**Background**

Small chip and sensor fabs still run 150 mm wafers. After each wet step the wafers must be rinsed in deionised water and dried without marks. Floor space is short, and lots arrive at odd times. These fabs need a spin rinse dryer that takes two cassettes of 25 wafers and treats each lot independently. We are a small builder of wet benches and expect to sell 40 a year.

**Goals**

- Dry 300 wafers an hour.
- Spin a full lot at 1,500 rpm, reached within 15 s.
- Rinse each lot with at least 5 L/min, also when both rinse at once, and judge the end by the drain water's resistivity.
- Touch wafers at their edges only, and add no ions or particles.
- Keep each lot locked in while it turns.
- Load by hand between 750 and 1,550 mm above the floor.
- Allow routine service from front, rear and top.

**Constraints**

- At most 600 mm wide, 950 mm deep and 2,100 mm high over everything, doors shut; at most 250 kg dry.
- Wafers: 150 mm, 0.675 mm thick, flat 57.5 mm. Cassettes are supplied with the machine and match the fab's carriers: 25 slots at 4.76 mm, the first 14.53 mm from the end face; flanges 178 mm over both, their tops 68 mm above the wafers' axis.
- Supplies: 220 V single phase, 16 A; deionised water, water return and nitrogen on 9.53 mm tube, with at most 400 L/min of nitrogen; air at 6 bar on 6 mm tube.
- Outlets: drain pipe 42.2 mm outside, exhaust duct 50 mm.
- Cleanroom at about 20 °C.
- Parts and labour: 30,000 euros a machine.
- Tooling money covers one small mould. Two fitters build each machine, without a hoist.

The designer's answer:

**Two lots in 600 mm**

Independent lots rule out one large rotor for both cassettes, so I need two chambers. A loaded cassette in its rotor asks for a bowl of 286 mm bore, 290 outside. Side by side, two bowls that touch, plus 30 mm frame tube and 10 mm skin on each side, come to 660 mm. That is over the limit, so I stack them.

The cabinet is 500 mm wide. From below it has a base with the drain and regulators, two chambers of 530 mm along the front, and a compartment for the electrics above all water. The spin axes lie 875 and 1,397 mm above the floor.

The chamber fronts lean back 10 degrees and the axes fall to the rear by the same angle. A level axis would need a separately sloped trough. Here the whole bowl drains to the back, and the slope leans the cassette toward its stops, away from the door.

Two fitters can't work comfortably inside a frame with 420 mm between its tubes. Each chamber is therefore a complete module on its own cradle, built and leak-tested on the bench. I estimate 49 kg, about 25 kg a person. It slides in from the front onto four rubber mounts. Because it floats, door and buttons look through a fixed front panel with a gap of about 4 to 6 mm.

**Holding 25 wafers at speed**

The wafers' axis sits 6.5 mm below the spin axis. At 500 rpm this gives 52.4² x 0.0065 = 17.8 m/s², 1.8 times gravity, so the wafers stay in their slots even upside down. Two retaining rods in PTFE sleeves stand 3 mm off the wafers' edges. The cassette can rise only 1.8 mm, so it never pushes the wafers onto them.

The price is balance. The rotor is the cassette's counterweight. Run empty at 1,800 rpm it would pull with roughly 1.67 kg x 0.0065 m x 188.5² = 390 N. The controller times each start and ends it at 200 rpm if the rotor comes up like an empty one.

The rotor is 316L: an 8 mm back plate, an 8 mm ring and welded rods of 18 mm. A support rod carries about 1,050 N of its own centrifugal load and an estimated 700 N from the cassette at 1,800 rpm, about 60 MPa. The cassette is PVDF, milled and routed, then welded. At this volume no mould pays.

For the drive I weigh a belt against a motor on the shaft. A belt sheds dust and loads the bearings sideways, so I take a frameless motor of 1.4 N m. With an estimated 0.076 kg m² it needs 0.076 x 188.5 / 1.4 = 10 s to 1,800 rpm. A rubbing shaft seal would shed particles too. Instead the 40 mm hub runs in lands of 40.6 mm, and filtered nitrogen blows out both ways. The motor's nose registers in the seal housing to keep that 0.3 mm gap even.

For unloading, the rotor must stop upright. A cylinder presses a roller into the low point of a cam on the motor's tail, while the motor still crawls.

**A door without clamps**

A flat gasket needs clamping force all round the door. I use an inflatable FKM seal that swells outward onto the bowl's bore. Vented, it clears the bore by 3 mm, so the door swings freely and needs only a lock. This is where the one mould goes. Its nitrogen comes through the hollow upper hinge pin, so no hose flexes.

The guard lock is closed by a spring and released by a solenoid only at standstill. It holds 1,000 N. The door opens 109 degrees, until it meets the edge of the front panel, and the cassette then comes straight out.

**Water, gas and heat**

The bowl is 2 mm 316L, rolled, welded and electropolished. A plastic bowl would keep the heat of the blankets outside. Eight nozzles of 0.8 L/min at 1 bar rinse each lot. With both rinsing, 12 L/min would run at 6.3 m/s in 6.35 mm bore, so the shared run is half-inch tube of 9.53 mm bore, at 2.8 m/s.

Eight jets of 1 mm pass about 160 L/min of nitrogen a chamber, and the purges take 20 more: 360 L/min in all. Jets of 1.2 mm would need about 500, more than the supply. Heating 160 L/min by 80 K takes about 260 W, so a 375 W cartridge is enough.

The process valves have PFA bodies and PTFE diaphragms. Air at 5 bar on 594 mm² gives 297 N against 171 N of spring, and the spring shuts the valve if air fails.

**Frame, skins and cost**

The frame is welded from 30 x 30 x 3 mm 304 tube. Moulded skins are beyond the tooling money. Folded stainless of 1.5 mm weighs 12 kg/m² against 9 for 10 mm polypropylene, so I rout the skins from polypropylene sheet. The sides hang from two hidden screws each. Hooks at the lower rails let them grow by 0.23 mm a kelvin.

Steel plates are laser-cut, with tabs that place the cradle's bulkhead and motor yokes for welding. Most round pieces are turned from bar. The two modules are alike, which doubles each batch to 80. Stators and magnet rings, bearings, nozzles, regulators, fittings, heaters, locks, castors and switchgear are bought.

**Order of assembly**

The frame is welded and passivated first, then gets castors and feet. Bowls and rotors are welded and electropolished, and each rotor is balanced with a full cassette. On the bench the bowl goes onto its cradle, then the motor, the rotor through the mouth, the valve deck and the door. Separator and regulators go into the frame, then the modules, drains and tubes. Electrics, wiring and skins close the cabinet.

**Against the brief**

- Output: rinse 60 s, blow-out 10, spin 90, dry 300 and 55 for handling make 515 s, or 350 wafers an hour. To be tested, since the drying time is an estimate.
- Speed: 1,500 rpm in 8.5 s by calculation; to be tested with a full lot.
- Rinse: I expect 5.9 L/min each with both running; to be tested. A resistivity probe sits in each drain.
- Cleanliness: wafers touch only cassette and sleeves, at their edges. Particles, ions and drying marks are to be tested.
- Locking: provided by the spring-closed lock and a monitored bolt; to be tested. After a power cut the door stays locked until power returns or someone uses the service key.
- Loading: met; the middle of the cassette's handle moves between 856 and 1,430 mm above the floor. The lower chamber's two buttons sit lower, at about 670 and 720 mm.
- Size: met, at 522 mm wide with the castors swung out, 849 deep from stop button to floor anchors, and 1,839 high.
- Mass: estimated at 200 kg; to be weighed. Four castors share it on a flat floor; over a step, two diagonal ones can take nearly all of it, 125 kg each at the 250 kg allowed. An 80 kg castor would be overloaded by more than half, so each is rated at 150 kg, which leaves some room for an uneven split. Their wheels of 50 x 25 mm swing clear of the raised feet by about 3 mm.
- Supplies: 11 A of 16, met by the sum of the loads. Nitrogen, 360 of 400 L/min, is to be tested.
- Connections and cassette sizes: met as given. Water, return and nitrogen have 9.53 mm tube, air 6 mm, the drain 42.2 mm and the exhaust 50 mm. The cassette has 25 slots at 4.76 mm, the first 14.53 mm from the end face, and flanges 178 mm over both with their tops 68 mm above the wafers' axis.
- Service: met for valves and filter (rear), regulators (front) and electrics (top, from a step). Removing a module is easiest with the sides off, and the lower one also needs the upper drain parted.
- Tooling: met, with one mould, for the door seal. Labour: missed so far. Two people can lift a module if the estimate of 49 kg holds, but the upper one goes in at arm's length more than a metre up, where 25 kg a person is too much. A wheeled lift table must bring each module level with the tops of its rubber mounts, 585 and 1,107 mm above the floor, and loose rails must carry it across, or it would tip between the front and rear ones. Still to be worked out are the rails' section, what they rest on and how they come out from under the seated module; then this has to be tried before release. The model doesn't have the lift table or the rails yet.
- Cost: not costed, so the 30,000 euros a machine aren't shown; parts and labour have to be priced before release. Routed skins, laser-cut plate and twin modules serve it.

Some weak spots stay open. A rotor is balanced for one model of cassette, and short lots need dummy wafers; the buyer has yet to say whether the fabs can work that way. There is no cassette sensor or vibration switch. The timed start can hardly tell a short lot from a full one, so each module must get a vibration switch that stops its rotor. The door has no stay: 100 N on the handle of the fully open door puts an estimated 120 MPa into the hinge pins. They and the polypropylene that holds them are still to be tested; if either gives way, the door must get a stay.

design.py (build123d, millimetres) builds the pieces and their assembly, and ends with product, the parts list, where each made piece names the folder of its shop programs. Its other words: bodies: what moves as one, the first standing still; joins: how the copies of a body hold; joints: a tree, each at 0 in the pose drawn; stops: copies that meet at the end of a range; springs: their two ends; order: each copy with the way it comes from, and how far; show: about six seconds of the product at work; yearly: how many are made in a year; spec: the ratings, loads, sizes and flows of such a product; drives: what moves each axis; tools: tool points with their payload; harnesses: wires and cables with their ends, holds and runs, cut to length. Part 1 of 7:

FILE: design.py
"""Dual-stack spin rinse dryer for cassettes of 25 wafers of 150 mm."""

import math

from build123d import *


def sin(angle):
    return math.sin(math.radians(angle))


def cos(angle):
    return math.cos(math.radians(angle))


def tan(angle):
    return math.tan(math.radians(angle))


def polar(radius, *angles):
    return [(radius * cos(a), radius * sin(a)) for a in angles]


def paired(*points):
    """Each point on the left and on the right."""
    return [(side * x, y) for x, y in points for side in SIDES]


def whole(half):
    """A symmetric outline from its right half, given from the bottom up."""
    return [*half, *[(-x, y) for x, y in reversed(half)]]


SIDES = (-1, 1)
CORNERS, QUARTERS = (45, 135, 225, 315), (0, 90, 180, 270)
PITCH = {3: 0.5, 4: 0.7, 5: 0.8, 6: 1, 8: 1.25, 10: 1.5, 12: 1.75}
CLEAR = {3: 3.4, 4: 4.5, 5: 5.5, 6: 6.6, 8: 9, 10: 10.5}
CAP_HEAD = {3: (5.5, 2.5), 4: (7, 3), 5: (8.5, 4), 6: (10, 5), 8: (13, 6)}  # diameter, key
SINK_D, SINK = 9.5, 5.5  # counterbore for M5
STUD_FLANGE, STUD_FLANGE_H, STUD_RELIEF = {3: 4.5, 5: 6.5}, 1, {3: (5, 1.5), 5: (7, 1.5)}  # weld studs, ISO 13918 PT
GLUE_PLAY, PIN_PLAY, WELD_PLAY, KEY_PLAY = 0.1, 0.1, 0.2, 0.05
G18, G14, G38, G12 = 9.73, 13.16, 16.66, 20.96  # pipe threads
PIPE_PITCH = {G18: 0.907, G14: 1.337, G38: 1.337, G12: 1.814}
PANEL_HOLE, UNION_HOLE, LEAD_HOLE = 22.3, 20.5, 12  # for 22 mm controls, M20 unions and glands, leads

# Cabinet: y = 0 is the face of the base panel
WIDTH, DEPTH = 500, 760
SKIRT_Z = 55  # lower edge of the skins
BASE_H, CHAMBER_H, CONTROL_H = 515, 530, 225
TILT = 10  # the chamber fronts lean back, and the spin axes fall to the rear
SKIN = 10
SEAM = 1
KNEE_Z = SKIRT_Z + BASE_H
STEP_Y, STEP_Z = CHAMBER_H * sin(TILT), CHAMBER_H * cos(TILT)  # from the lower module to the upper
BROW_Y, BROW_Z = 2 * STEP_Y, KNEE_Z + 2 * STEP_Z
HEIGHT = BROW_Z + CONTROL_H
INNER_X, INNER_Y, INNER_Z = WIDTH / 2 - SKIN, DEPTH - SKIN, HEIGHT - SKIN
PANEL_SCREW_X = 232
BASE_SCREWS, CHAMBER_SCREWS, CONTROL_SCREWS = (12, 497), (37, 471), (26, 205)  # up each panel
AXIS_UP = 310  # spin axis, up its panel
NAME_PLATE, NAME_PLATE_AT = (64, 16, 1.5), (-177, 474)
NAME_STUDS = [(NAME_PLATE_AT[0] + side * 24, NAME_PLATE_AT[1]) for side in SIDES]
ESTOP_AT, ESTOP_WALL, ESTOP_RECESS = (176, 443), 3, 56
GUARD_D, GUARD_FLATS, GUARD_H, GUARD_FLOOR = 78, 60, 40, 2
SCREEN_UP, BEZEL, DISPLAY, SCREEN_CUT = 114, (203, 151, 5), (152, 88), (192, 138)
SCREEN_PORT_AT, SCREEN_PORT = (80, -59), (24, 14)
SCREEN_CLIPS, SCREEN_BACK = (-40, 40), 39
TOWER_X, TOWER_W, TOWER_OUT = 182, 80, 62
TOWER_FOOT, TOWER_TOP, LENS_UP, LENS_H, LENS_RIBS = 28, 201, 64, 39, 8  # up the control panel
TOWER_SPINE, TOWER_SCREWS = 6, (48, 170)
REAR_SEAMS = (SKIRT_Z, 548, 1083, 1618, INNER_Z)
REAR_SCREW_IN, VENT_W, INSERT_HOLE, PIPE_HOLES = 42, 6.5, 6, (43, 51)
FAN_AT, ISOLATOR_AT, GLAND_AT, FAN_HOLES = (-130, 1722), (150, 1750), (70, 1750), 71.5

# Frame
TUBE, TUBE_WALL, TUBE_R = 30, 3, 4
POST_X, POST_IN = INNER_X - TUBE / 2, SKIN + TUBE / 2
REAR_POST_Y = DEPTH - POST_IN
BAY_X, BAY_FRONT, BAY_REAR = INNER_X - TUBE, SKIN + TUBE, INNER_Y - TUBE
MITRE_DROP = POST_IN * tan(TILT / 2)
FLOOR_Z = 80  # top of the castor bars
SHELF_Z = KNEE_Z - 20  # middle of the lower shelf's rails and bars
RAIL_Z = (FLOOR_Z + TUBE / 2, SHELF_Z, SHELF_Z + STEP_Z, BROW_Z + TUBE / 2, INNER_Z - TUBE / 2)
MIDDLE_RAIL_Y = BAY_FRONT / cos(TILT) + (RAIL_Z[2] - KNEE_Z) * tan(TILT)
TOP_RAIL_Y = BROW_Y + BAY_FRONT
TOP_SCREWS = (290, 660)
SIDE_SCREWS, SIDE_HOLE = (260, 690), 6.6  # each side hangs from these two screws in one top rail, and grows downward from them
SIDE_HOOKS = ((75, 665), (75, 665), (165, 665))  # along the three lower rails
HOOK_T, HOOK_ARM, HOOK_TOE, HOOK_LEAD, HOOK_FILLET = 20, 15, (8, 15), (3, 6), 4
HOOK_FLOAT, HOOK_PLAY, SIDE_LIFT = 6, 0.5, 20  # the float takes 2 of the weldment's error and 17 K
SHELF_BAR, FOOT_PLUG_T = (40, 10), 8
TRAY, TRAY_T, LEAK_AT, LEAK_ARM = (418, 676, 30), 1.5, (0, 370), 28
UPPER_TRAY, UPPER_TRAY_AT, TRAY_DRAIN, TRAY_DRAIN_IN = (268, 454, 20), (-6, 423), 12, 14  # it drains behind the lower module, to the leak sensor's tray
HOOK_REACH = {"Side hook": TUBE, "Tray hook": INNER_X - TRAY[0] / 2 + TRAY_T}  # the lowest reach over the tray's rim too
SERVICE_Z, SERVICE_PANEL, SERVICE_DROP, SERVICE_HOLE = 400, (476, 110, 2), 20, 24.5
FOOT_D, ANCHOR_ARM, ANCHOR_T, ANCHOR_HOLE = 45, 55, 5, 11
CASTOR_AT = [(170, 76), (212, 660)]  # they swivel clear of the raised feet
CASTOR_H, WHEEL_D, WHEEL_W, TRAIL = 68, 50, 25, 23
CASTOR_TURNS = (75, 125, 90, 90)
MOUNT_D, MOUNT_H, MOUNT_X = 30, 30, 160
MOUNT_Y = (70, 465)  # level, behind the module's origin
MOUNT_Z = SHELF_Z + SHELF_BAR[1] / 2 - KNEE_Z - AXIS_UP * cos(TILT)  # level, under it

# Module: the origin is where the spin axis meets the panel's face; y runs back along the axis
DOOR_T, DOOR_ROUND = 20, 6
DOOR_LEFT, DOOR_RIGHT, DOOR_LOW, DOOR_TOP = -155, 151, -206, 160
DOOR_OUTLINE = [(DOOR_LEFT, DOOR_LOW), (46, DOOR_LOW), (DOOR_RIGHT, -101), (DOOR_RIGHT, 87), (78, DOOR_TOP), (DOOR_LEFT, DOOR_TOP)]
DOORWAY = [(-159, -210), (48, -210), (157, -101), (157, 90), (81, 166), (-159, 166)]
PORTHOLE_D, PORTHOLE_BEVEL, WINDOW_PCD = 180, 8, 254
HINGE_X, HINGE_Y = DOOR_LEFT + DOOR_T / 2, DOOR_T / 2
BLOCK_W, BLOCK_H, BLOCK_GAP = 32, 50, 1.5  # the upper gap is the door's end play, of which 20 K take 0.7
BLOCK_Z = (DOOR_LOW + BLOCK_H / 2, DOOR_TOP - BLOCK_H / 2)
BLOCK_SCREW_X, BLOCK_SCREWS = -134, (-15, 15)
HINGE_SLEEVE_D, HINGE_COLLAR, THRUST_T = 7.5, 1.5, 1
JAMB = HINGE_X - DOORWAY[0][0]
DOOR_SWING = round(90 + math.degrees(math.atan2(JAMB, HINGE_Y) - math.asin(HINGE_Y / math.hypot(JAMB, HINGE_Y))), 1)  # until it meets the panel
HANDLE_AT, HANDLE_SPAN, HANDLE_OUT, HANDLE_D = (133, -6), 120, 36, 12
BUTTON_X, BUTTON_Z, BUTTON_HOLE, BUTTON_TRAVEL = 161.5, (-152, -203), 38, 4  # stop, start
SWITCH_ALONG, SWITCH_L, SWITCH_H = -10, 42, 13  # along the door's cut corner
SWITCH_OUT, SWITCH_W, TARGET_OUT, TARGET_W = 183.5, 25, 159.5, 17  # from the axis
SWITCH_SCREWS, TARGET_SCREWS = paired((15, 6)), paired((16, -3))
SWITCH_NOTCH, SWITCH_CABLE = (-35, 32, 199), (25, 186)
PLUG_REACH, PLUG_L = SWITCH_CABLE[0] - SWITCH_ALONG - SWITCH_L / 2, 20
LOCK_AT, LOCK, LOCK_NOSE, LOCK_MOUTH, LOCK_SCREWS = (135, -95), (26, 75, 26), 15, 20, [(-9, 14), (9, 52)]  # guard lock behind the faceplate
BOLT, BOLT_TIP, BOLT_Z, BOLT_STROKE, ARMATURE = (10, 19, 6), 3.2, 12.5, 7, (10, 12)
RELEASE_X, RELEASE_HOLE, RELEASE_KEY = 154, 8, (3, 4)  # the service key reaches the lock through the gap beside the door
RELEASE_ALONG = (RELEASE_X - LOCK_AT[0]) / cos(45)
LOCK_PIN_D, LOCK_NECK_D, LOCK_NECK, LOCK_PIN_L, LOCK_PIN_THREAD = 12, 6, (16, 24), 32, 12
WINDOW_D, WINDOW_T, CHANNEL_D, CHANNEL_W = 278, 25, 266, 21
SEAL_GAP, SEAL_WALL, SEAL_LEG, SEAL_BEAD = 3, 1, 3, (2.4, 5.5)  # bead: radial, along
BEAD_RING_D, BEAD_RING_PLAY, BEAD_SEAT = 277, 0.3, (2, 8)
SEAL_PORT_ANGLE, GAS_WAY, PIN_WAY, PORT_D, PORT_SEAT = 150, 3, 6, 4, (10, 1.9)
SEAL_PORT = polar(WINDOW_PCD / 2, SEAL_PORT_ANGLE)[0]
PIN_D, PIN_L, PIVOT_L, PIVOT_M, PIVOT_THREAD, DRIVER_SLOT, JAM_L = 8, 40, 16, 10, 28, (1.5, 2), 12  # 100 N on the handle of the open door bend the pins with 120 MPa

# Bowl
FACE_Y, FACE_T, FACE_W, FACE_LOW, FACE_TOP = 22, 6, 380, -240, 178
BOWL_BORE, BOWL_WALL, BOWL_L, BACK_T = 286, 2, 280, 6
BOWL_R = BOWL_BORE / 2 + BOWL_WALL
BOWL_END = FACE_Y + BOWL_L
BACK_Y = BOWL_END + BACK_T
TROUGH_W, TROUGH_LOW, SUMP_W, SUMP_FROM = 84, -182, 76, 28
STUB_D, STUB_L, STUB_Z = 40, 32, -162
LUG_R, LUG_ANGLES = 160, (-15, -40, -140, -165)
SPRAY_ANGLE, SPRAY_Y = 30, 182  # water at one o'clock, nitrogen at eleven
NOZZLES, NOZZLE_PITCH, NOZZLE_HOLE, JET_D, GALLERY_D = 8, 20, 13, 1, 11  # nozzles: 6.4 L/min of water at 1 bar; jets, choked: 160 L/min of nitrogen at 2.2 bar
NOZZLE_ROW = [(n - (NOZZLES - 1) / 2) * NOZZLE_PITCH for n in range(NOZZLES)]
PAD_TOP, GASKET_T, MANIFOLD = 153, 1.5, (36, 190, 24)
MANIFOLD_SCREWS, PAD_THREAD = paired((13, -85), (13, 0), (13, 85)), 5.5
GALLERY_R = PAD_TOP + GASKET_T + MANIFOLD[2] / 2
BOSS_HOLE, BOSS_H, EMITTER_THREAD = 20, 12, (16, 1)
BLANKET_T, BLANKET_L, BLANKET_ARC, BLANKET_Y = 1.5, 200, 76, 85
SEAL_STUDS = polar(41, *CORNERS)
SEAL_FLANGE, SEAL_L, SEAL_FLAT, SEAL_SPIGOT, HUB_D, LAND_GAP = 10, 20, 47, 48, 40, 0.3
PURGE_RING_D, PURGE_RING, VENT_FROM, VENT_Z = 44, (-3, 7), 12, 14
REGISTER_D, REGISTER_L, FIT = 50, 5, 0.04  # the motor's nose, in the seal housing; the clearance of a sliding fit
FACE_GROOVE = (2.7, 1.5)  # width and depth for a cord of 2

# Cassette, about the wafers' axis
WAFER_D, WAFER_T, WAFER_FLAT, WAFER_DROP = 150, 0.675, 57.5, 6.5  # off the spin axis, so that spinning seats the wafers from 480 rpm on
SLOTS, SLOT_PITCH, FIRST_SLOT, SLOT_W, SLOT_SPAN = 25, 4.76, 14.53, 1.7, 152.4  # wafer slots 150
SLOT_ROW = [(n - (SLOTS - 1) / 2) * SLOT_PITCH for n in range(SLOTS)]
CASSETTE_L, CASSETTE_END_T = 2 * (FIRST_SLOT + SLOT_ROW[-1]), 6
COMB_L = CASSETTE_L - 2 * CASSETTE_END_T
TOOTH_X, COMB_BACK, COMB_TOP, RUNNER_X, RUNNER_W, RUNNER_LOW = 69, 82, 68, 43, 7, -80
TOOTH_VEE, COMB_VEE = 68, 80  # the slopes at 45 degrees, from the wafers' axis
RIM_X, RIM_T = 89, 4  # the top flanges of a high-profile 150 mm carrier, 178 over both
TRANSFER_AT, TRANSFER_D, TRANSFER_H, TRANSFER_PLAY = (76, 62), 3.5, 3, 0.3  # pin and hole, by which a lot is tipped from cassette to cassette
COMB_FILLET, GUTTER_AT, GUTTER_D, SCUPPER_D = 10, (59.5, -23), 24, 50
FLARE_W, FLARE, SLOPE_FLARE = 3.7, 30, 45  # mouth of a slot, and the angles of its flanks
BAR_LOW, H_BAR_H, END_WALL_H, BAR_FILLET, BAR_STEP, SPINE = -16, 16, 56, 4, 2, (30, 104)
GRIP_L, GRIP_OUT, GRIP_BAR = 100, 36, 12

# Rotor: with its 1.67 kg load it has 0.076 kg m2, so the motor's 1.4 N m bring it to the drying speed of 1800 rpm in 10 s
ROTOR_Y, ROD_L, ROTOR_T = 98, 156, 8
ROTOR_D, RING_BORE, RING_RISE, ROTOR_BACK_D = 270, 222, 2, 250  # the ring's bore lies high, for balance
ROD_Y = ROTOR_Y + ROTOR_T
DRIVE_Y = ROD_Y + ROD_L + ROTOR_T
DRIVE_D, DRIVE_T, HUB_L, PILOT_D, PILOT_H = 188, 10, 57, 50, 6
HUB_BOLT_L, HUB_BOLT_PLAIN, HUB_BOLT_RIM, HUB_RECESS = 30, 6, 4, 34.2
ROTOR_BOLTS = polar(165 / 2, *QUARTERS)
SUPPORT_D, RETAINER_D, SLEEVE_D, SLEEVE_GRIP, SPIGOT_D = 18, 12, 15, 0.1, 10  # the rods bear at most 60 MPa at 1800 rpm, 160 at 3000
RETAINER_HEAD, RETAINER_M, RETAINER_NECK, RETAINER_EYE = 16, 8, (6.4, 2), 14
ROD_NOSE, REBATE_FLARE = (5, 10), 3  # lead-ins for the cassette; the nose: radial, along
SUPPORTS = polar(COMB_VEE + WAFER_DROP * sin(45) + SUPPORT_D / 2, -135, -45)
RIM_PLAY, REBATE_IN, REBATE_END = (1, 1.8), 1, 12  # play sideways and upward: a cassette at 100 C takes up 0.8 and 1.7
GUIDES = paired((RIM_X + RIM_PLAY[0] + REBATE_IN, COMB_TOP - WAFER_DROP + RIM_PLAY[1] + REBATE_IN))
RETAINER_GAP, RETAINER_ANGLES = 3, (105, 75)  # more than the cassette's play, so that it never bears on the wafers
RETAINERS = [(x, y - WAFER_DROP) for x, y in polar(WAFER_D / 2 + RETAINER_GAP + SLEEVE_D / 2, *RETAINER_ANGLES)]
STOPS, STOP_H = paired((60, BAR_LOW + H_BAR_H / 2 - WAFER_DROP)), 8
CASSETTE_Y = ROD_Y + ROD_L - STOP_H  # its H-bar face
RING_BALANCE, RING_BALANCE_D, BACK_BALANCE, BACK_BALANCE_D = polar(124, 60, 120), 7.5, polar(105, 60, 120), 17  # they balance it in two planes, with 25 wafers whose flats lie at random: short lots take dummies

# Motor
MOTOR_Y, FLANGE_T, FLANGE_D, EAR_X = 334, 22, 110, 80
BARREL_D, BARREL_L = 105, 110
BARREL_Y = MOTOR_Y + FLANGE_T
TAIL_Y = BARREL_Y + BARREL_L
MOTOR_END = TAIL_Y + FLANGE_T
TIE_SCREWS, CAP_SCREWS, CAP_T = polar(47.5, *CORNERS), polar(34, *QUARTERS), 5
CAP_SPIGOT, EAR_HOLE, BUSH_D, YOKE_GAP, WASHER_T = 2, 10, 14, 2, 1.6  # the ears float 1 mm on their screws until the nose has centred the motor
FRONT_BEARING, REAR_BEARING = (25, 33.6, 52, 15), (20, 28.6, 47, 14)  # 6205, 6204: bore, inner ring, outside, width
FRONT_BEARING_Y, REAR_BEARING_Y, WAVE_T = MOTOR_Y + CAP_SPIGOT, TAIL_Y + 2, 2  # over the 0.5 either way that the lengths can add up to, the wave spring gives 95 to 165 N
FRONT_SHOULDER, REAR_SEAT, REAR_SHOULDER, TAIL_HOLE, CAP_SINK = 46, REAR_BEARING[2] + 0.02, 39, 22, 8.96
STATOR_Y, STATOR_D, STATOR_BORE, STACK, MAGNET_BORE, MAGNET_OVER = 425, 85, 63, 13, 51, 2
LEAD_X, LEAD_Y, GLAND_THREAD, GLAND_SEAT, GLAND_Z = 11, 449, (12, 1.5), 18, 48.5  # phases on the left, Hall sensors on the right
EARTH_Y, EARTH_SEAT, EARTH_Z, TOOTHED_T, LUG_T = 405, 14, BARREL_D / 2 - 1, 0.5, 1
SHAFT_Y, NOSE_D, TAIL_D = 276, 20, 16
SHAFT_SEATS = (NOSE_D - 0.02, FRONT_BEARING[0] + 0.01, REAR_BEARING[0] + 0.01, TAIL_D - 0.02)  # ground; k5 under the bearings
HUB_KEY, HUB_KEY_Y, CAM_KEY, CAM_KEY_Y = (6, 20), 312, (5, 25), 506
KEY_IN_SHAFT, KEY_IN_HUB = {5: 3, 6: 3.5}, {5: 2.3, 6: 2.8}  # DIN 6885, D10 in the hub
CAM_HUB_Y, CAM_HUB_L, CAM_Y, CAM_T, CAM_D, CAM_THROW, CAM_BALANCE_D = MOTOR_END + 2, 29, 505, 10, 60, 3, 13
CAM_HUB_D, END_WASHER_T, LOCK_WASHER_T = 28, 2, 1.8
DISC_Y, DISC_D, DISC_T, DISC_SLOTS = CAM_HUB_Y + CAM_HUB_L, 66, 1, 30
ROLLER_D, ROLLER_W, ROLLER_Z, STROKE = 16, 12, -42, 10
FORK, FORK_GAP, FORK_FLOOR, FORK_EYE, CYLINDER_Z, ROD_OUT = (18, 20, 26), ROLLER_W + 0.2, 5, 4.98, -68, 6
CYLINDER_SCREWS, POSITIONER_SCREWS, BRACKET_T, ROD_HOLE = polar(11 / cos(45), 0, 180), paired((18, -40)), 5, 12
BRACKET_BACK = CAM_Y - FORK[1] / 2 - 0.2 - MOTOR_END  # the fork slides on it
SENSOR_BLOCK, SENSOR_Z, SENSOR_SCREWS = (40, 12, 18), 46, paired((14, 0))
BOARD, BOARD_Y, BOARD_SCREWS = (40, 44, 1.6), 512, paired((6, 497))

# Cradle and drain
CRADLE_X, CRADLE_T, YOKE_T = 100, 6, 8
CRADLE_Y, CRADLE_SILL, SADDLE_Y = (56, 530), -125, 66
TAB, TAB_L, YOKE_TAB_Z, BULKHEAD_TAB_Z = 30, 5, -45, -170
YOKES_Y = (MOTOR_Y, TAIL_Y - YOKE_GAP)  # their rear faces
CRADLE_FOOT = (360, 40, 8)
CRADLE_WINDOWS = [(85, 185, -238, -150), (200, 290, -218, -150), (325, 400, -200, -130), (350, 445, -105, -35), (415, 505, -180, -130)]
BOX_Y, BOX, BOX_Z = BACK_Y + YOKE_T, (90, 78, 70), -159
BOX_SCREWS, BOX_SINK, BOX_SINK_D, BOX_SLEEVE_D = paired((35, -133)), 27, 15, 10
BOX_BORES, BOX_OUTLET = (STUB_D + 4.8, STUB_D + 0.3, 37), 28  # O-ring seat, socket and chamber
OUTLET_Y, OUTLET_Z, PROBE_Z, NIPPLE_THREAD = 358, -165, -170, (36, 2, 18)
NIPPLE_FLATS = 46
DRAIN_D, DRAIN_BORE, EXHAUST_D, EXHAUST_BORE = 42.2, 32.5, 50, 45.2  # 1-1/4 inch schedule 80 pipe; duct of 50
DROP_X, DROP_LOW, ELBOW_R, ELBOW_SOCKET, ELBOW_D = -165, 225, 32, 22, 52
COUPLING_Z, COUPLING_GAP = 410, 20  # the upper drop pipe parts here, to let the lower module out
NIPPLE_L = -DROP_X - ELBOW_R - BOX[0] / 2 + NIPPLE_THREAD[2]
TANK_X, TANK_Z, TANK_Y, TANK_L, TANK_D, TANK_WALL, TANK_END = -135, 175, 335, 220, 140, 5.4, 15
DRAIN_Z, EXHAUST_Z, PIPE_OUT = TANK_Z - 43, TANK_Z + 38, 40
INLET_D, INLET_Z, INLET_L, INLET_GROOVE = 54, TANK_Z + 28, 57, 47
TANK_FOOT = FLOOR_Z + TRAY_T
CLEAT, CLEAT_SCREWS = (120, 26, 3), paired((48, 16))

# Valve deck and lines
LINE_D, LINE_BORE, LINE_R = 9.53, 6.35, 30  # 3/8 inch PFA tube
LINE, MAIN = (LINE_D, LINE_BORE, LINE_R), (12.7, 9.53, 45)  # outside, bore, bend; 1/2 inch carries the water of both chambers
SOCKET, LINK_GAP, VALVE_GAP = 12, 8, 14
REACH, VALVE_REACH, CHECK_REACH, FILTER_REACH, UNIT_REACH, UNION_REACH, CONNECTOR_L = 24, 30, 22, 65, 42, 34, 22  # middle to mouth
LINE_X, LINE_Z = GALLERY_R * sin(SPRAY_ANGLE), GALLERY_R * cos(SPRAY_ANGLE)
FITTING_STEP = 2 * REACH + LINK_GAP
INLET_Y = SPRAY_Y + MANIFOLD[1] / 2 + CONNECTOR_L
PURGE_Y = 351
WATER_VALVE_Y = PURGE_Y + REACH + VALVE_GAP + VALVE_REACH
SUPPLY_Y = WATER_VALVE_Y + VALVE_REACH + VALVE_GAP + REACH
RETURN_Y = SUPPLY_Y + FITTING_STEP
PURGE_X, DRY_X = LINE_X - FITTING_STEP, LINE_X - 2 * FITTING_STEP
CHECK_Y = PURGE_Y + REACH + LINK_GAP + CHECK_REACH
GAS_VALVE_Y = CHECK_Y + CHECK_REACH + VALVE_GAP + VALVE_REACH
GAS_Y = GAS_VALVE_Y + VALVE_REACH + VALVE_GAP + REACH
DRY_Y = 2 * GAS_VALVE_Y - GAS_Y
VALVES = {"water": (LINE_X, WATER_VALVE_Y), "blow": (PURGE_X, GAS_VALVE_Y), "dry": (DRY_X, GAS_VALVE_Y)}
VALVE_AXIS, VALVE_SCREWS, VALVE_BASE_L, VALVE_BASE_T, BASE_FIXINGS = 20, paired((15, -15), (15, 15)), 80, 6, [(-15, -35), (15, 35)]
DECK_Z, DECK_T, DECK_Y, DECK_LOW = LINE_Z - VALVE_AXIS, 2, (323, 560), -25
DECK_X = CRADLE_X + CRADLE_T + DECK_T
DECK_SCREWS = [(345, -12), (500, -12)]
HEATER, HEATER_PAD_T, HEATER_SCREWS, END_SEAT, SIDE_SEAT = (44, 120, 34), 3, [(17.5, -40), (-17.5, 40)], 4, 7
HEATER_BORE, HEATER_BORE_L, HEATER_STUB_BORE, STUB_SOCKET = 25, 102, 7.6, 9.6
HEATER_STUB_L = LINE_X + DRY_X - REACH + SOCKET - HEATER[0] / 2 + SIDE_SEAT
HEATER_Y = INLET_Y - SOCKET + HEATER_STUB_L - END_SEAT + HEATER[1] / 2
CORE_L, CORE_HEAD, CORE_RING, CORE_ROOT, CORE_LEAD, CORE_GROOVE = 98, (30, 3), 16, 16.5, 7, 5  # the helix passes 3.1 W/K: gas at 100 C from a sheath at 180 C
CORE_INLET = DRY_Y - HEATER_Y - HEATER[1] / 2
CARTRIDGE_D, CARTRIDGE_THREAD, CARTRIDGE_L, CORE_THREAD, CORE_TAP_DRILL = 12.5, 12, 92, 14.5, (15.25, 17)
COUPLE_Y, CUT_OUT_SCREWS, HEATER_EARTH = -48, paired((12, 0)), (-17.5, 22)
FILTER_D, CLIP_ARM = 44, 31
FILTER_X, FILTER_Z = -DECK_X - 1 - FILTER_D / 2, LINE_Z - REACH - LINK_GAP - FILTER_REACH
PILOT_AT, PILOT_SCREWS, PILOT_SOCKET = (397, 70), paired((46, 10)), (40, -10, 16)
PILOT_OUTLETS = {name: (11 * n, 33, 9) for n, name in enumerate(("seal", "dry", "blow", "water", "raise", "lower"), -2)}
PILOT_INLETS = {"gas": (-33, -33, 9), "air": (-22, -33, 9)}
BLEEDS, BLEED_Z, BLEED_REACH, EMITTER_PORT = {"ioniser": -5, "purge": 5}, 11, 16, (20, 20)
PUSH_IN_L, EMITTER_H, COUPLE_H, CARTRIDGE_H, PROBE_H, THERMOSTAT_AT = 17, 32, 18, 14, 45, (BOWL_R + 12, BLANKET_Y + 130)
GUIDE_T, GUIDE_HOLE, GUIDE_Z = 1.5, 14, [z + TUBE / 2 for z in RAIL_Z[1:3]]
SERVICES = {"Water": 145, "Return": 190, "Gas": FILTER_X}  # x of each riser, regulator and inlet
SERVICE_TUBES = {"Water": MAIN, "Return": LINE, "Gas": LINE}
FEED_Z, SUPPLY_Z, AIR_X = 490, 310, 100
SHUT_OFF_Y, SHUT_OFF_REACH, SHUT_OFF_AXIS, SHUT_OFF_FOOT, SHUT_OFF_SCREWS, SHUT_OFF_PLUG = 672, 40, 20, 5, paired((22, 0)), (0, -26, 45)
SHUT_OFF_PLATE = (120, 50, 6)
SMALL_REGULATORS, PRESSURE_SWITCHES = (-25, 30), (-78, 85)  # nitrogen, air
GAUGES, GAUGE_Z, GAUGE_BACK = (2.5, 105), SERVICE_Z - 45, 40  # door seals, water
TWIN_PORT, PORT_BACK, PORT_REACH = 7, 25, 32

# Diaphragm valve: heights are over the line's axis.
# The spring shuts it with 153 N against 68 N of the medium and 30 N of the greased O-rings; 5 bar of air open it with 297 N against 171 N of the spring
VALVE_W, VALVE_LIFT, VALVE_PORT, G14_CORE = 40, 1, 9, 11.8
WELL_D, WELL_Z, SEAT_D, SEAT_BORE, SEAT_SUMP, SEAT_Z, LEDGE_Z, VALVE_FACE, VALVE_OUTLET = 28, 7, 9, 6, 2, 9, 12, 15.5, -9
DIAPHRAGM_D, DIAPHRAGM_T, BACKING_EYE, BACKING_T, PINCH, POPPET_D, POPPET_NECK, POPPET_STUD = 34, 0.5, 6.5, 2, 0.4, 10, 2, 10
POPPET_H = LEDGE_Z - SEAT_Z
POPPET_COLLAR = POPPET_H + DIAPHRAGM_T + BACKING_T - PINCH
STEM_D, STEM_L, STEM_NOSE, STEM_THREAD, PISTON_D, PISTON_H, PISTON_PLAY, GLAND_LAND = 12, 14, 5.4, 11.5, 30, 8, 0.2, 2.5
GLAND_GROOVES = {1.5: (2, 1.3), 2: (2.7, 1.75)}  # by the cord: width, and depth under the bore
ACTUATOR_H, ACTUATOR_FLOOR, LEAD_IN, PILOT_PORT_Z, WEEP_Z, WEEP_D, VALVE_CAP_H, DISC_STACK = 29, 12, 0.6, 15.5, 2.5, 2, 15, 2.1
SPRING_D, SPRING_WIRE, SPRING_COILS, SPRING_FREE, SPRING_FITTED, SPRING_POCKET, SPRING_SUNK = 21, 2.5, 3, 26.5, 18, 21.5, 5
PISTON_Z, VALVE_CAP_Z = SEAT_Z + POPPET_COLLAR + STEM_NOSE, VALVE_FACE + ACTUATOR_H
PISTON_TOP = PISTON_Z + STEM_L + PISTON_H
SPRING_Z = PISTON_TOP - SPRING_SUNK

# Electrics
PLATE, PLATE_Y = (476, 488, 3), 472
PLATE_Z = BROW_Z + TUBE + PLATE[2]
DIN_Y, DIN_L, DIN_X = (298, 462), 380, -10
DIN_H, DIN_LIP = 7.5, 5.5
BRIDGES = {"Earth bridge": ("Terminal", 0, 7), "Plus bridge": ("Fuse terminal", 0, 7), "Minus bridge": ("Terminal", 7, 8)}  # the terminals that each joins: kind, first, count
TERMINALS = [kind for kind, _, count in BRIDGES.values() for _ in range(count)]
DUCT, DUCT_Y, DUCT_L, DUCT_SCREWS = (25, 80), (374, 552), 340, (-150, 150)  # signals in front, mains behind
DUCT_SLOT, DUCT_PITCH, POLE_PITCH, FINE_PITCH = 10, 25, 5.08, 3.5
RISER, SIGNAL_RISER_Y, POWER_RISER_Y = (40, 25), DEPTH / 2, DUCT_Y[1]  # signals on the right, mains on the left
SIGNAL_RISER_L, POWER_RISER_L, RISER_TOP = 1110, 600, BROW_Z + 26
SIGNAL_EXITS, POWER_EXIT = (-95, 50), 60  # hoses, wires and cables leave the risers so far above a module's origin
DRIVES, DRIVE_SCREWS = [(-150, 642), (-47, 642)], [(0, -64), (0, 64)]
RELAYS, RELAY_SCREWS, RELAY_POLES = [(30 + 47 * n, 615) for n in range(4)], [(0, -23.8), (0, 23.8)], (12.7, 22, 23)
RELAY_L, RELAY_ENTRY, DRIVE = 60, 15, (100, 112, 48)
FRAME_EARTHS, CRADLE_EARTH = paired((30, REAR_POST_Y)), (375, -117)  # the cord has a stud of its own
EARTH_NUT_Z = STUD_FLANGE_H + LUG_T  # over a ring terminal
SOCKET_X, SOCKET_PITCH, SOCKET_H, SOCKET_BACK, SOCKET_PLATE_T = 128, 34, 20, 16, 3
SOCKET_PLATES = {-1: (479, -70), 1: (442, -115)}  # y and z on a module's left and right
TIE_BASE, TIE_H, FRONT_LANE, REAR_LANE = 16, 5, 237, 685
PLC_UNITS = {"Controller": (110, 100, 75), "Input output module": (70, 100, 75), "Analogue module": (45, 100, 75), "Safety controller": (67.5, 99, 114)}
DIN_UNITS = {"Resistivity monitor": (45, 100, 70, 45, 50), "Breaker": (35.6, 85, 68, 45, 44), "Main breaker": (35.6, 85, 72, 45, 44), "End stop": (9.5, 45, 30, 30, 20),
             "Fuse terminal": (5.2, 48, 62, 30, 32)}  # width, height, depth, nose, shoulder
DIN_ROWS = (["End stop", "Controller", "Input output module", "Analogue module", "Resistivity monitor", "Safety controller", "End stop"],
            ["End stop", *["Breaker"] * 3, "Main breaker", "Contactor", "Power supply", *TERMINALS, "End stop"])

# Socket cap screws (thread, length) and O-rings (bore, cord)
CAP_SCREW_SIZES = {
    "Mount screw": (8, 16), "Front screw": (5, 10), "Rear screw": (5, 10), "Top screw": (5, 10), "Side screw": (5, 35), "Tower screw": (4, 16), "Cleat screw": (5, 16),
    "Plate screw": (5, 10), "Gear screw": (4, 8), "Riser duct screw": (4, 8), "Fan screw": (4, 35), "Bowl screw": (6, 16), "Manifold screw": (4, 30), "Switch screw": (4, 40),
    "Window screw": (5, 25), "Handle screw": (5, 25), "Actuator screw": (4, 20), "Hinge screw": (5, 25), "Rotor bolt": (6, 16), "Tie screw": (5, 25), "Motor screw": (8, 35),
    "End screw": (6, 16), "Positioner screw": (5, 16), "Cylinder screw": (5, 12), "Fork screw": (6, 12), "Board bracket screw": (4, 25), "Board screw": (3, 8),
    "Drain box screw": (6, 50), "Deck screw": (5, 8), "Heater screw": (4, 40), "Cut-out screw": (3, 5), "Valve screw": (4, 80), "Filter clip screw": (4, 8), "Pilot screw": (4, 10),
    "Lock screw": (4, 30), "Motor earth screw": (4, 8), "Heater earth screw": (4, 8), "Valve base screw": (4, 8), "Shut-off screw": (4, 10),
}
O_RING_SIZES = {
    "Seal housing O-ring": (54, 2), "Port O-ring": (5, 2.5), "Pin O-ring": (5.5, 1.5), "Hub O-ring": (30, 2), "Drain O-ring": (40, 3), "Inlet O-ring": (42, 3),
    "Stem O-ring": (9, 1.5), "Piston O-ring": (26, 2), "Nipple O-ring": (38, 2), "Probe O-ring": (22, 2),
}

LEFT, RIGHT, FRONT, REAR, BELOW, ABOVE = (Vector(v) for v in ((-1, 0, 0), (1, 0, 0), (0, -1, 0), (0, 1, 0), (0, 0, -1), (0, 0, 1)))
ON, UNDER = (Align.CENTER, Align.CENTER, Align.MIN), (Align.CENTER, Align.CENTER, Align.MAX)


# Places. Each names the way in which the piece's z points; the piece's y stays up.
def fore(y, x=0, z=0):
    return Plane((x, y, z), (1, 0, 0), (0, -1, 0)).location


def aft(y, x=0, z=0):
    return Plane((x, y, z), (-1, 0, 0), (0, 1, 0)).location


def aside(side, x, y=0, z=0):
    return Plane((x, y, z), (0, side, 0), (side, 0, 0)).location


def down(z, x=0, y=0):
    return Location((x, y, z), (180, 0, 0))


def at(z, points):
    return [Pos(x, y, z) for x, y in points]


SLANT = Location((0, 0, KNEE_Z), (-TILT, 0, 0))
MODULES = [SLANT * Pos(0, 0, AXIS_UP + k * CHAMBER_H) for k in (0, 1)]
LEVELS = [Pos(m.position) for m in MODULES]


def point(k, x, y, z):
    """A point of module k in the cabinet."""
    return (MODULES[k] * Pos(x, y, z)).position


OUTLETS = [point(k, DROP_X, OUTLET_Y, OUTLET_Z) for k in (0, 1)]


def riser_head(service, k):
    """From the socket on module k to the top of its riser."""
    if service == "Gas":
        return [point(k, FILTER_X, GAS_Y, FILTER_Z - FILTER_REACH + z) for z in (SOCKET, -30)]
    return [point(k, x, SUPPLY_Y if service == "Water" else RETURN_Y, LINE_Z) for x in (LINE_X + REACH - SOCKET, SERVICES[service])]


GUIDE_EYES = [(x, riser_head(service, 1)[1].Y) for service, x in SERVICES.items()]
TEES = {service: Vector(x, riser_head(service, 0)[1].Y, FEED_Z) for service, x in SERVICES.items()}


# Features, for use inside BuildPart
def drill(places, d, depth):
    with Locations(*places):
        Cylinder(d / 2, depth, align=UNDER, mode=Mode.SUBTRACT)


def drill_pointed(places, d, depth):
    drill(places, d, depth)
    with Locations(*[place * Pos(0, 0, -depth) for place in places]):
        Cone(0, d / 2, 0.3 * d, align=UNDER, mode=Mode.SUBTRACT)


def tap_blind(places, m, depth):
    drill(places, m, depth)
    drill(places, m - PITCH[m], depth + 2.5 * PITCH[m])


def sink_m5(places, depth):
    drill(places, CLEAR[5], depth)
    drill(places, SINK_D, SINK)


def boss(d, z0, z1, place=Location(), mode=Mode.ADD):
    with Locations(place * Pos(0, 0, z0)):
        Cylinder(d / 2, z1 - z0, align=ON, mode=mode)


def block(w, h, z0, z1, place=Location(), mode=Mode.ADD):
    with Locations(place * Pos(0, 0, z0)):
        Box(w, h, z1 - z0, align=ON, mode=mode)


def hexagon(flats, z0, z1, mode=Mode.ADD):
    with BuildSketch(Plane.XY.offset(z0)) as section:
        RegularPolygon(flats / 2, 6, major_radius=False)
    extrude(section.sketch, z1 - z0, mode=mode)


def turn(profile, mode=Mode.ADD):
    """Revolves (radius, z) about z."""
    with BuildSketch(Plane.XZ) as section:
        Polygon(*profile, align=None)
    revolve(section.sketch, Axis.Z, mode=mode)


def face_groove(o_ring, z):
    """For the O-ring of this name, in a face that looks toward -z."""
    (w, depth), r = FACE_GROOVE, O_RING_SIZES[o_ring][0] / 2
    turn([(r, z), (r + w, z), (r + w, z + depth), (r, z + depth)], Mode.SUBTRACT)


def port_seat(o_ring):
    """Diameter and depth of the recess at a threaded port in which a collar squeezes this O-ring."""
    bore, cord = O_RING_SIZES[o_ring]
    return bore + 2 * cord + 0.4, FACE_GROOVE[1]


def channel(w, h, t, plane):
    """The section of a sheet bent to a U that stands on the origin, inside radius t."""
    with BuildSketch(plane) as section:
        with Locations((0, h)):
            RectangleRounded(w, 2 * h, 2 * t)
            RectangleRounded(w - 2 * t, 2 * (h - t), t, mode=Mode.SUBTRACT)
            Rectangle(w, h, align=(Align.CENTER, Align.MIN), mode=Mode.SUBTRACT)
    return section.sketch


def tube_ends(ways, reach, tube=LINE):
    """Necks with ferrule nuts for this tube, and the passage that joins them."""
    d, bore, _ = tube
    for way in ways:
        boss(round(d + 5), 0, reach - 14, way)
        boss(19, reach - 14, reach, way)
    for way in ways:
        boss(bore, 0, reach, way, Mode.SUBTRACT)
        boss(d, reach - SOCKET, reach, way, Mode.SUBTRACT)


def hose_sockets(ways, length, hose=4):
    for way in ways:
        boss(hose + 5, 0, length, way)
        boss(hose, 0, length, way, Mode.SUBTRACT)


def make_ring(outside, bore, length):
    with BuildPart() as ring:
        boss(outside, 0, length)
        boss(bore, 0, length, mode=Mode.SUBTRACT)
    return ring.part


# Frame
def make_frame_tube(length, start=0, end=0, front=(), across=(), top=(), across_d=4):
    """Square tube along z with mitres; M5 in the walls at -y (front) and +y (top); holes across along x."""
    with BuildPart() as tube:
        with BuildSketch(Plane.XY.offset(-TUBE)):
            RectangleRounded(TUBE, TUBE, TUBE_R)
            RectangleRounded(TUBE - 2 * TUBE_WALL, TUBE - 2 * TUBE_WALL, TUBE_R - TUBE_WALL, mode=Mode.SUBTRACT)
        extrude(amount=length + 2 * TUBE)
        split(bisect_by=Plane((0, 0, 0), z_dir=(0, -sin(start), cos(start))), keep=Keep.TOP)
        split(bisect_by=Plane((0, 0, length), z_dir=(0, -sin(end), cos(end))), keep=Keep.BOTTOM)
        if front or top:
            drill([*(fore(-TUBE / 2, x, z) for x, z in front), *(aft(TUBE / 2, 0, z) for z in top)], 5, TUBE_WALL)
        if across:
            drill([aside(1, TUBE / 2, 0, z) for z in across], across_d, TUBE)
    return tube.part


def make_base_post(side):
    return make_frame_tube(BASE_H - MITRE_DROP, end=-TILT / 2, front=[(side * (PANEL_SCREW_X - POST_X), v) for v in BASE_SCREWS])


def make_slant_post(side):
    screws = [(side * (PANEL_SCREW_X - POST_X), v + k * CHAMBER_H - MITRE_DROP) for k in (0, 1) for v in CHAMBER_SCREWS]
    return make_frame_tube(2 * CHAMBER_H, TILT / 2, TILT / 2, front=screws)


def make_top_post(side):
    screws = [(side * (PANEL_SCREW_X - POST_X), v + MITRE_DROP) for v in CONTROL_SCREWS]
    return make_frame_tube(CONTROL_H - SKIN + MITRE_DROP, -TILT / 2, front=screws)


def rear_screws(n):
    return REAR_SEAMS[n] + REAR_SCREW_IN, REAR_SEAMS[n + 1] - REAR_SCREW_IN


def make_rear_post():
    return make_frame_tube(INNER_Z - SKIRT_Z, top=[z - SKIRT_Z for n in range(4) for z in rear_screws(n)])


def make_long_rail():
    return make_frame_tube(BAY_REAR - BAY_FRONT, across=[SIGNAL_RISER_Y - BAY_FRONT])  # M4: vents the weld, takes the duct


def make_middle_rail():
    return make_frame_tube(BAY_REAR - MIDDLE_RAIL_Y, TILT, across=[y - MIDDLE_RAIL_Y for y in (SIGNAL_RISER_Y, POWER_RISER_Y)])


def make_top_rail():
    with BuildPart() as rail:
        add(make_frame_tube(BAY_REAR - TOP_RAIL_Y, top=[y - TOP_RAIL_Y for y in TOP_SCREWS], across=[POWER_RISER_Y - TOP_RAIL_Y]))
        drill([aside(1, TUBE / 2, 0, y - TOP_RAIL_Y) for y in SIDE_SCREWS], SIDE_HOLE, TUBE)
    return rail.part


def make_cross_rail():
    return make_frame_tube(2 * BAY_X, across=[BAY_X], across_d=3)  # weld vent


def make_shelf_bar():
    with BuildPart() as bar:
        Box(2 * BAY_X, *SHELF_BAR, align=UNDER)
        drill(at(0, paired((MOUNT_X, 0))), 8, SHELF_BAR[1])
    return bar.part


def make_castor_bar():
    with BuildPart() as bar:
        Box(2 * INNER_X - 2 * TUBE_R, *SHELF_BAR, align=UNDER)
        drill(at(0, paired(*[(x, 0) for x, _ in CASTOR_AT])), 12, SHELF_BAR[1])  # one bar serves front and rear
    return bar.part


def make_foot_plug():
    with BuildPart() as plug:
        with BuildSketch():
            RectangleRounded(TUBE - 2 * TUBE_WALL - 0.2, TUBE - 2 * TUBE_WALL - 0.2, 2)
            Circle(12 / 2, mode=Mode.SUBTRACT)
        extrude(amount=FOOT_PLUG_T)
    return plug.part


def make_drip_tray(size=TRAY, drain=0):
    w, length, h = size
    relief = 2 * TRAY_T + 0.5
    with BuildPart() as tray:  # the corners are welded shut
        for across, along, plane in ((w, length, Plane.XZ), (length, w, Plane.YZ)):
            extrude(channel(across, h, TRAY_T, plane), along / 2 - relief, both=True)
            with BuildSketch(plane), Locations(*paired(((across - TRAY_T) / 2, (h + relief) / 2))):
                Rectangle(TRAY_T, h - relief)
            extrude(amount=along / 2 - TRAY_T - 0.2, both=True)
        if drain:
            drill([Pos(0, length / 2 - TRAY_DRAIN_IN, TRAY_T)], drain, TRAY_T)
    return tray.part


def make_tube_guide():
    with BuildPart() as guide:  # it steadies the upper module's risers
        with BuildSketch():
            RectangleRounded(2 * BAY_X - 2, TUBE - 10, 3)
            for x, y in GUIDE_EYES:
                with Locations((x, (y - REAR_POST_Y - 5) / 2)):
                    SlotCenterToCenter(REAR_POST_Y - 5 - y, 26, rotation=90)
        extrude(amount=GUIDE_T)
        drill([Pos(x, y - REAR_POST_Y, GUIDE_T) for x, y in GUIDE_EYES], GUIDE_HOLE, GUIDE_T)
    return guide.part


def make_tank_cleat():
    with BuildPart() as cleat:
        Box(*CLEAT, align=(Align.CENTER, Align.MIN, Align.MIN))
        drill(at(CLEAT[2], CLEAT_SCREWS), CLEAR[5], CLEAT[2])
    return cleat.part


def make_shut_off_bracket():
    w, length, t = SHUT_OFF_PLATE
    arm = TUBE - 2 * TUBE_R
    with BuildPart() as bracket:  # its arm is welded to the right rear post
        with BuildSketch() as outline, Locations((POST_X + arm / 2 - SERVICES["Water"], 0)):
            Rectangle(w, length, align=(Align.MAX, Align.CENTER))
            Rectangle(arm, BAY_REAR - SHUT_OFF_Y, align=(Align.MAX, Align.MIN))
            fillet(outline.vertices().filter_by_position(Axis.Y, -length / 2, length / 2), 4)
        extrude(amount=-t)
        drill(at(0, SHUT_OFF_SCREWS), 4, t)
    return bracket.part


def make_service_panel():
    with BuildPart() as panel:
        with BuildSketch():
            with Locations((0, -SERVICE_DROP)):
                RectangleRounded(*SERVICE_PANEL[:2], 3)
            with Locations(*[(x, 0) for x in (*SERVICES.values(), *SMALL_REGULATORS)], *[(x, GAUGE_Z - SERVICE_Z) for x in GAUGES]):
                Circle(SERVICE_HOLE / 2, mode=Mode.SUBTRACT)
            with Locations(*[(x, 0) for x in PRESSURE_SWITCHES]):
                Rectangle(30.4, 30.4, mode=Mode.SUBTRACT)
        extrude(amount=SERVICE_PANEL[2])
    return panel.part


# Skins: the inner face lies on z = 0
def front_blank(height, screws, low=SEAM / 2, top=SEAM / 2):
    """A front panel whose lower seam lies on y = 0, with its four sunk screws."""
    block(WIDTH, height - low - top, 0, SKIN, Pos(0, (height + low - top) / 2))
    sink_m5(at(SKIN, paired(*[(PANEL_SCREW_X, v) for v in screws])), SKIN)


def make_base_panel():
    with BuildPart() as panel:
        front_blank(BASE_H, BASE_SCREWS, low=0, top=1.5)  # clear of the leaning panel's inner edge
        boss(PANEL_HOLE, 0, SKIN, Pos(ESTOP_AT), Mode.SUBTRACT)
        boss(ESTOP_RECESS, 0, SKIN - ESTOP_WALL, Pos(ESTOP_AT), Mode.SUBTRACT)
        drill(at(SKIN, NAME_STUDS), CLEAR[3], SKIN)
        drill(at(SKIN, NAME_STUDS), *STUD_RELIEF[3])
    return panel.part

def make_chamber_panel():
    with BuildPart() as panel:
        front_blank(CHAMBER_H, CHAMBER_SCREWS)
        with BuildSketch(Plane((0, AXIS_UP, 0))) as doorway:
            Polygon(*DOORWAY, align=None)
            fillet(doorway.vertices(), 12)
            start, end, out = SWITCH_NOTCH
            with Locations(Rot(0, 0, -45) * Pos((start + end) / 2, out - 20)):
                RectangleRounded(end - start, 40, 3)
            with Locations(*[(BUTTON_X, z) for z in BUTTON_Z]):
                Circle(BUTTON_HOLE / 2)
        extrude(amount=SKIN, mode=Mode.SUBTRACT)
    return panel.part


def make_control_panel():
    with BuildPart() as panel:
        front_blank(CONTROL_H, CONTROL_SCREWS, top=0)
        with BuildSketch(Plane((0, SCREEN_UP, 0))):
            RectangleRounded(*SCREEN_CUT, 3)
        extrude(amount=SKIN, mode=Mode.SUBTRACT)
        drill(at(SKIN, paired(*[(TOWER_X, v) for v in TOWER_SCREWS])), CLEAR[4], SKIN)
        drill(at(SKIN, paired((TOWER_X, SCREEN_UP))), PANEL_HOLE, SKIN)  # for the towers' plugs
    return panel.part


def make_side_panel(side):
    drop = SKIN * tan(TILT / 2)
    with BuildPart() as panel:
        with BuildSketch():
            Polygon((SKIN, SKIRT_Z), (DEPTH, SKIRT_Z), (DEPTH, HEIGHT), (BROW_Y + SKIN, HEIGHT), (BROW_Y + SKIN, BROW_Z - drop), (SKIN, KNEE_Z - drop), align=None)
        extrude(amount=SKIN)
        drill([down(0, y, RAIL_Z[-1]) for y in SIDE_SCREWS], INSERT_HOLE, 7)  # for heat-set inserts
        if side < 0:
            mirror(about=Plane.YZ, mode=Mode.REPLACE)
    return panel.part


def make_hook(name):
    (toe, lap), reach = HOOK_TOE, HOOK_REACH[name] + HOOK_PLAY
    with BuildPart() as hook:  # welded to a side at x = 0, it holds that against the rail whose top lies on y = 0
        with BuildSketch() as outline:
            Polygon((0, HOOK_FLOAT), (reach, HOOK_FLOAT), (reach, HOOK_LEAD[1] - lap), (reach + HOOK_LEAD[0], -lap), (reach + toe, -lap), (reach + toe, HOOK_FLOAT + HOOK_ARM),
                    (0, HOOK_FLOAT + HOOK_ARM), align=None)
            fillet(outline.vertices().sort_by_distance((reach, HOOK_FLOAT))[0], HOOK_FILLET)
        extrude(amount=HOOK_T / 2, both=True)
    return hook.part


def make_top_cover():
    with BuildPart() as cover:
        block(2 * INNER_X - SEAM, DEPTH - BROW_Y - SKIN - SEAM, 0, SKIN, Pos(0, (DEPTH + BROW_Y + SKIN + SEAM) / 2 - PLATE_Y))
        sink_m5(at(SKIN, paired(*[(POST_X, y - PLATE_Y) for y in TOP_SCREWS])), SKIN)
    return cover.part


def on_rear(n, *points):
    """The places of the cabinet's (x, z) on rear panel n."""
    return [Pos(-x, z - REAR_SEAMS[n], SKIN) for x, z in points]


def rear_blank(n):
    height = REAR_SEAMS[n + 1] - REAR_SEAMS[n] - SEAM
    block(2 * INNER_X - SEAM, height, 0, SKIN, Pos(0, height / 2))
    sink_m5(on_rear(n, *paired(*[(POST_X, z) for z in rear_screws(n)])), SKIN)


def vents(places, length, rows):
    with BuildSketch(*places) as slots:
        with GridLocations(0, 12, 1, rows):
            SlotOverall(length, VENT_W)
    extrude(slots.sketch, -SKIN, mode=Mode.SUBTRACT)


def make_utility_panel():
    with BuildPart() as panel:
        rear_blank(0)
        drill(on_rear(0, *[(x, SUPPLY_Z) for x in (*SERVICES.values(), AIR_X)]), UNION_HOLE, SKIN)
        drill(on_rear(0, (TANK_X, DRAIN_Z)), PIPE_HOLES[0], SKIN)
        drill(on_rear(0, (TANK_X, EXHAUST_Z)), PIPE_HOLES[1], SKIN)
    return panel.part


def make_rear_cover():
    with BuildPart() as cover:
        rear_blank(1)
        vents(on_rear(1, *paired((80, REAR_SEAMS[1] + 100), (80, REAR_SEAMS[2] - 100))), 120, 4)
    return cover.part


def make_mains_panel():
    with BuildPart() as panel:
        rear_blank(3)
        vents(on_rear(3, FAN_AT, (-20, FAN_AT[1])), 60, 6)
        with Locations(*on_rear(3, FAN_AT)), GridLocations(FAN_HOLES, FAN_HOLES, 2, 2):
            Hole(4 / 2)
        drill(on_rear(3, ISOLATOR_AT), PANEL_HOLE, SKIN)
        drill(on_rear(3, GLAND_AT), UNION_HOLE, SKIN)
    return panel.part


def make_name_plate():
    with BuildPart() as plate:
        with BuildSketch():
            RectangleRounded(*NAME_PLATE[:2], 2)
        extrude(amount=NAME_PLATE[2])
    return plate.part


# Door
ON_CORNER = Rot(0, 0, -45)  # x along the door's cut corner, y away from the axis


def make_door():
    notch_top, notch_low = DOOR_TOP - BLOCK_H - BLOCK_GAP, DOOR_LOW + BLOCK_H + BLOCK_GAP
    with BuildPart() as door:
        with BuildSketch() as outline:
            Polygon(*DOOR_OUTLINE, align=None)
            fillet(outline.vertices().filter_by(lambda v: v.X > 0), 8)
            with Locations((DOOR_LEFT, DOOR_TOP), (DOOR_LEFT, DOOR_LOW)):
                RectangleRounded(2 * (BLOCK_W + 2), 2 * (BLOCK_H + BLOCK_GAP), 4, mode=Mode.SUBTRACT)
        extrude(amount=DOOR_T)
        fillet(door.faces().sort_by(Axis.X)[0].edges().filter_by(Axis.Y), DOOR_ROUND)  # clears panel and faceplate as it swings
        r = PORTHOLE_D / 2
        turn([(0, 0), (r, 0), (r, DOOR_T - PORTHOLE_BEVEL), (r + PORTHOLE_BEVEL, DOOR_T), (0, DOOR_T)], Mode.SUBTRACT)
        sink_m5(at(DOOR_T, polar(WINDOW_PCD / 2, *CORNERS)), DOOR_T)
        sink_m5([down(0, HANDLE_AT[0], HANDLE_AT[1] + side * HANDLE_SPAN / 2) for side in SIDES], DOOR_T)
        tap_blind([ON_CORNER * Pos(SWITCH_ALONG + x, TARGET_OUT + y, DOOR_T) for x, y in TARGET_SCREWS], 4, 12)
        drill([fore(notch_low, HINGE_X, HINGE_Y)], PIN_D + PIN_PLAY, PIVOT_L + 2)
        drill_pointed([aft(notch_top, HINGE_X, HINGE_Y)], PIN_D + PIN_PLAY, PIN_L / 2)
        drill([aft(notch_top, HINGE_X, HINGE_Y)], PIN_WAY, notch_top - SEAL_PORT[1] + 3)  # gas way from the upper pin to the seal
        drill_pointed([aside(-1, DOOR_LEFT, SEAL_PORT[1], HINGE_Y)], GAS_WAY, SEAL_PORT[0] - DOOR_LEFT + 3)
        drill([aside(-1, DOOR_LEFT, SEAL_PORT[1], HINGE_Y)], 4, HINGE_Y)
        drill([down(0, *SEAL_PORT)], PORT_D, HINGE_Y + 2)
        drill([down(0, *SEAL_PORT)], *PORT_SEAT)
        tap_blind([down(0, *LOCK_AT)], 8, LOCK_PIN_THREAD + 1)  # for the locking pin
    return door.part


def hinge_blank(end):
    """A hinge block about its pin's line; end is 1 for the upper, whose upper left corner is round."""
    with BuildSketch() as outline:
        with Locations((DOOR_LEFT + BLOCK_W / 2 - HINGE_X, 0)):
            Rectangle(BLOCK_W, BLOCK_H)
        fillet(outline.vertices().group_by(Axis.X)[-1], 3)
        fillet(outline.vertices().group_by(Axis.X)[0].sort_by(Axis.Y)[-1 if end > 0 else 0], 9)
    blank = extrude(outline.sketch, FACE_Y)
    chamfer(blank.edges().group_by(Axis.Z)[-1], 0.8)
    screws = at(FACE_Y, [(BLOCK_SCREW_X - HINGE_X, z) for z in BLOCK_SCREWS])
    drill(screws, HINGE_SLEEVE_D, FACE_Y)
    drill(screws, SINK_D, SINK + HINGE_COLLAR)


def make_upper_hinge_block():
    with BuildPart() as hinge:
        hinge_blank(1)
        drill_pointed([fore(-BLOCK_H / 2, 0, FACE_Y - HINGE_Y)], PIN_D, PIN_L / 2)
        drill([fore(-BLOCK_H / 2, 0, FACE_Y - HINGE_Y)], PIN_WAY, BLOCK_H / 2 + 3)  # gas way
        drill([down(0)], PORT_D, FACE_Y - HINGE_Y)
        drill([down(0)], *PORT_SEAT)
    return hinge.part
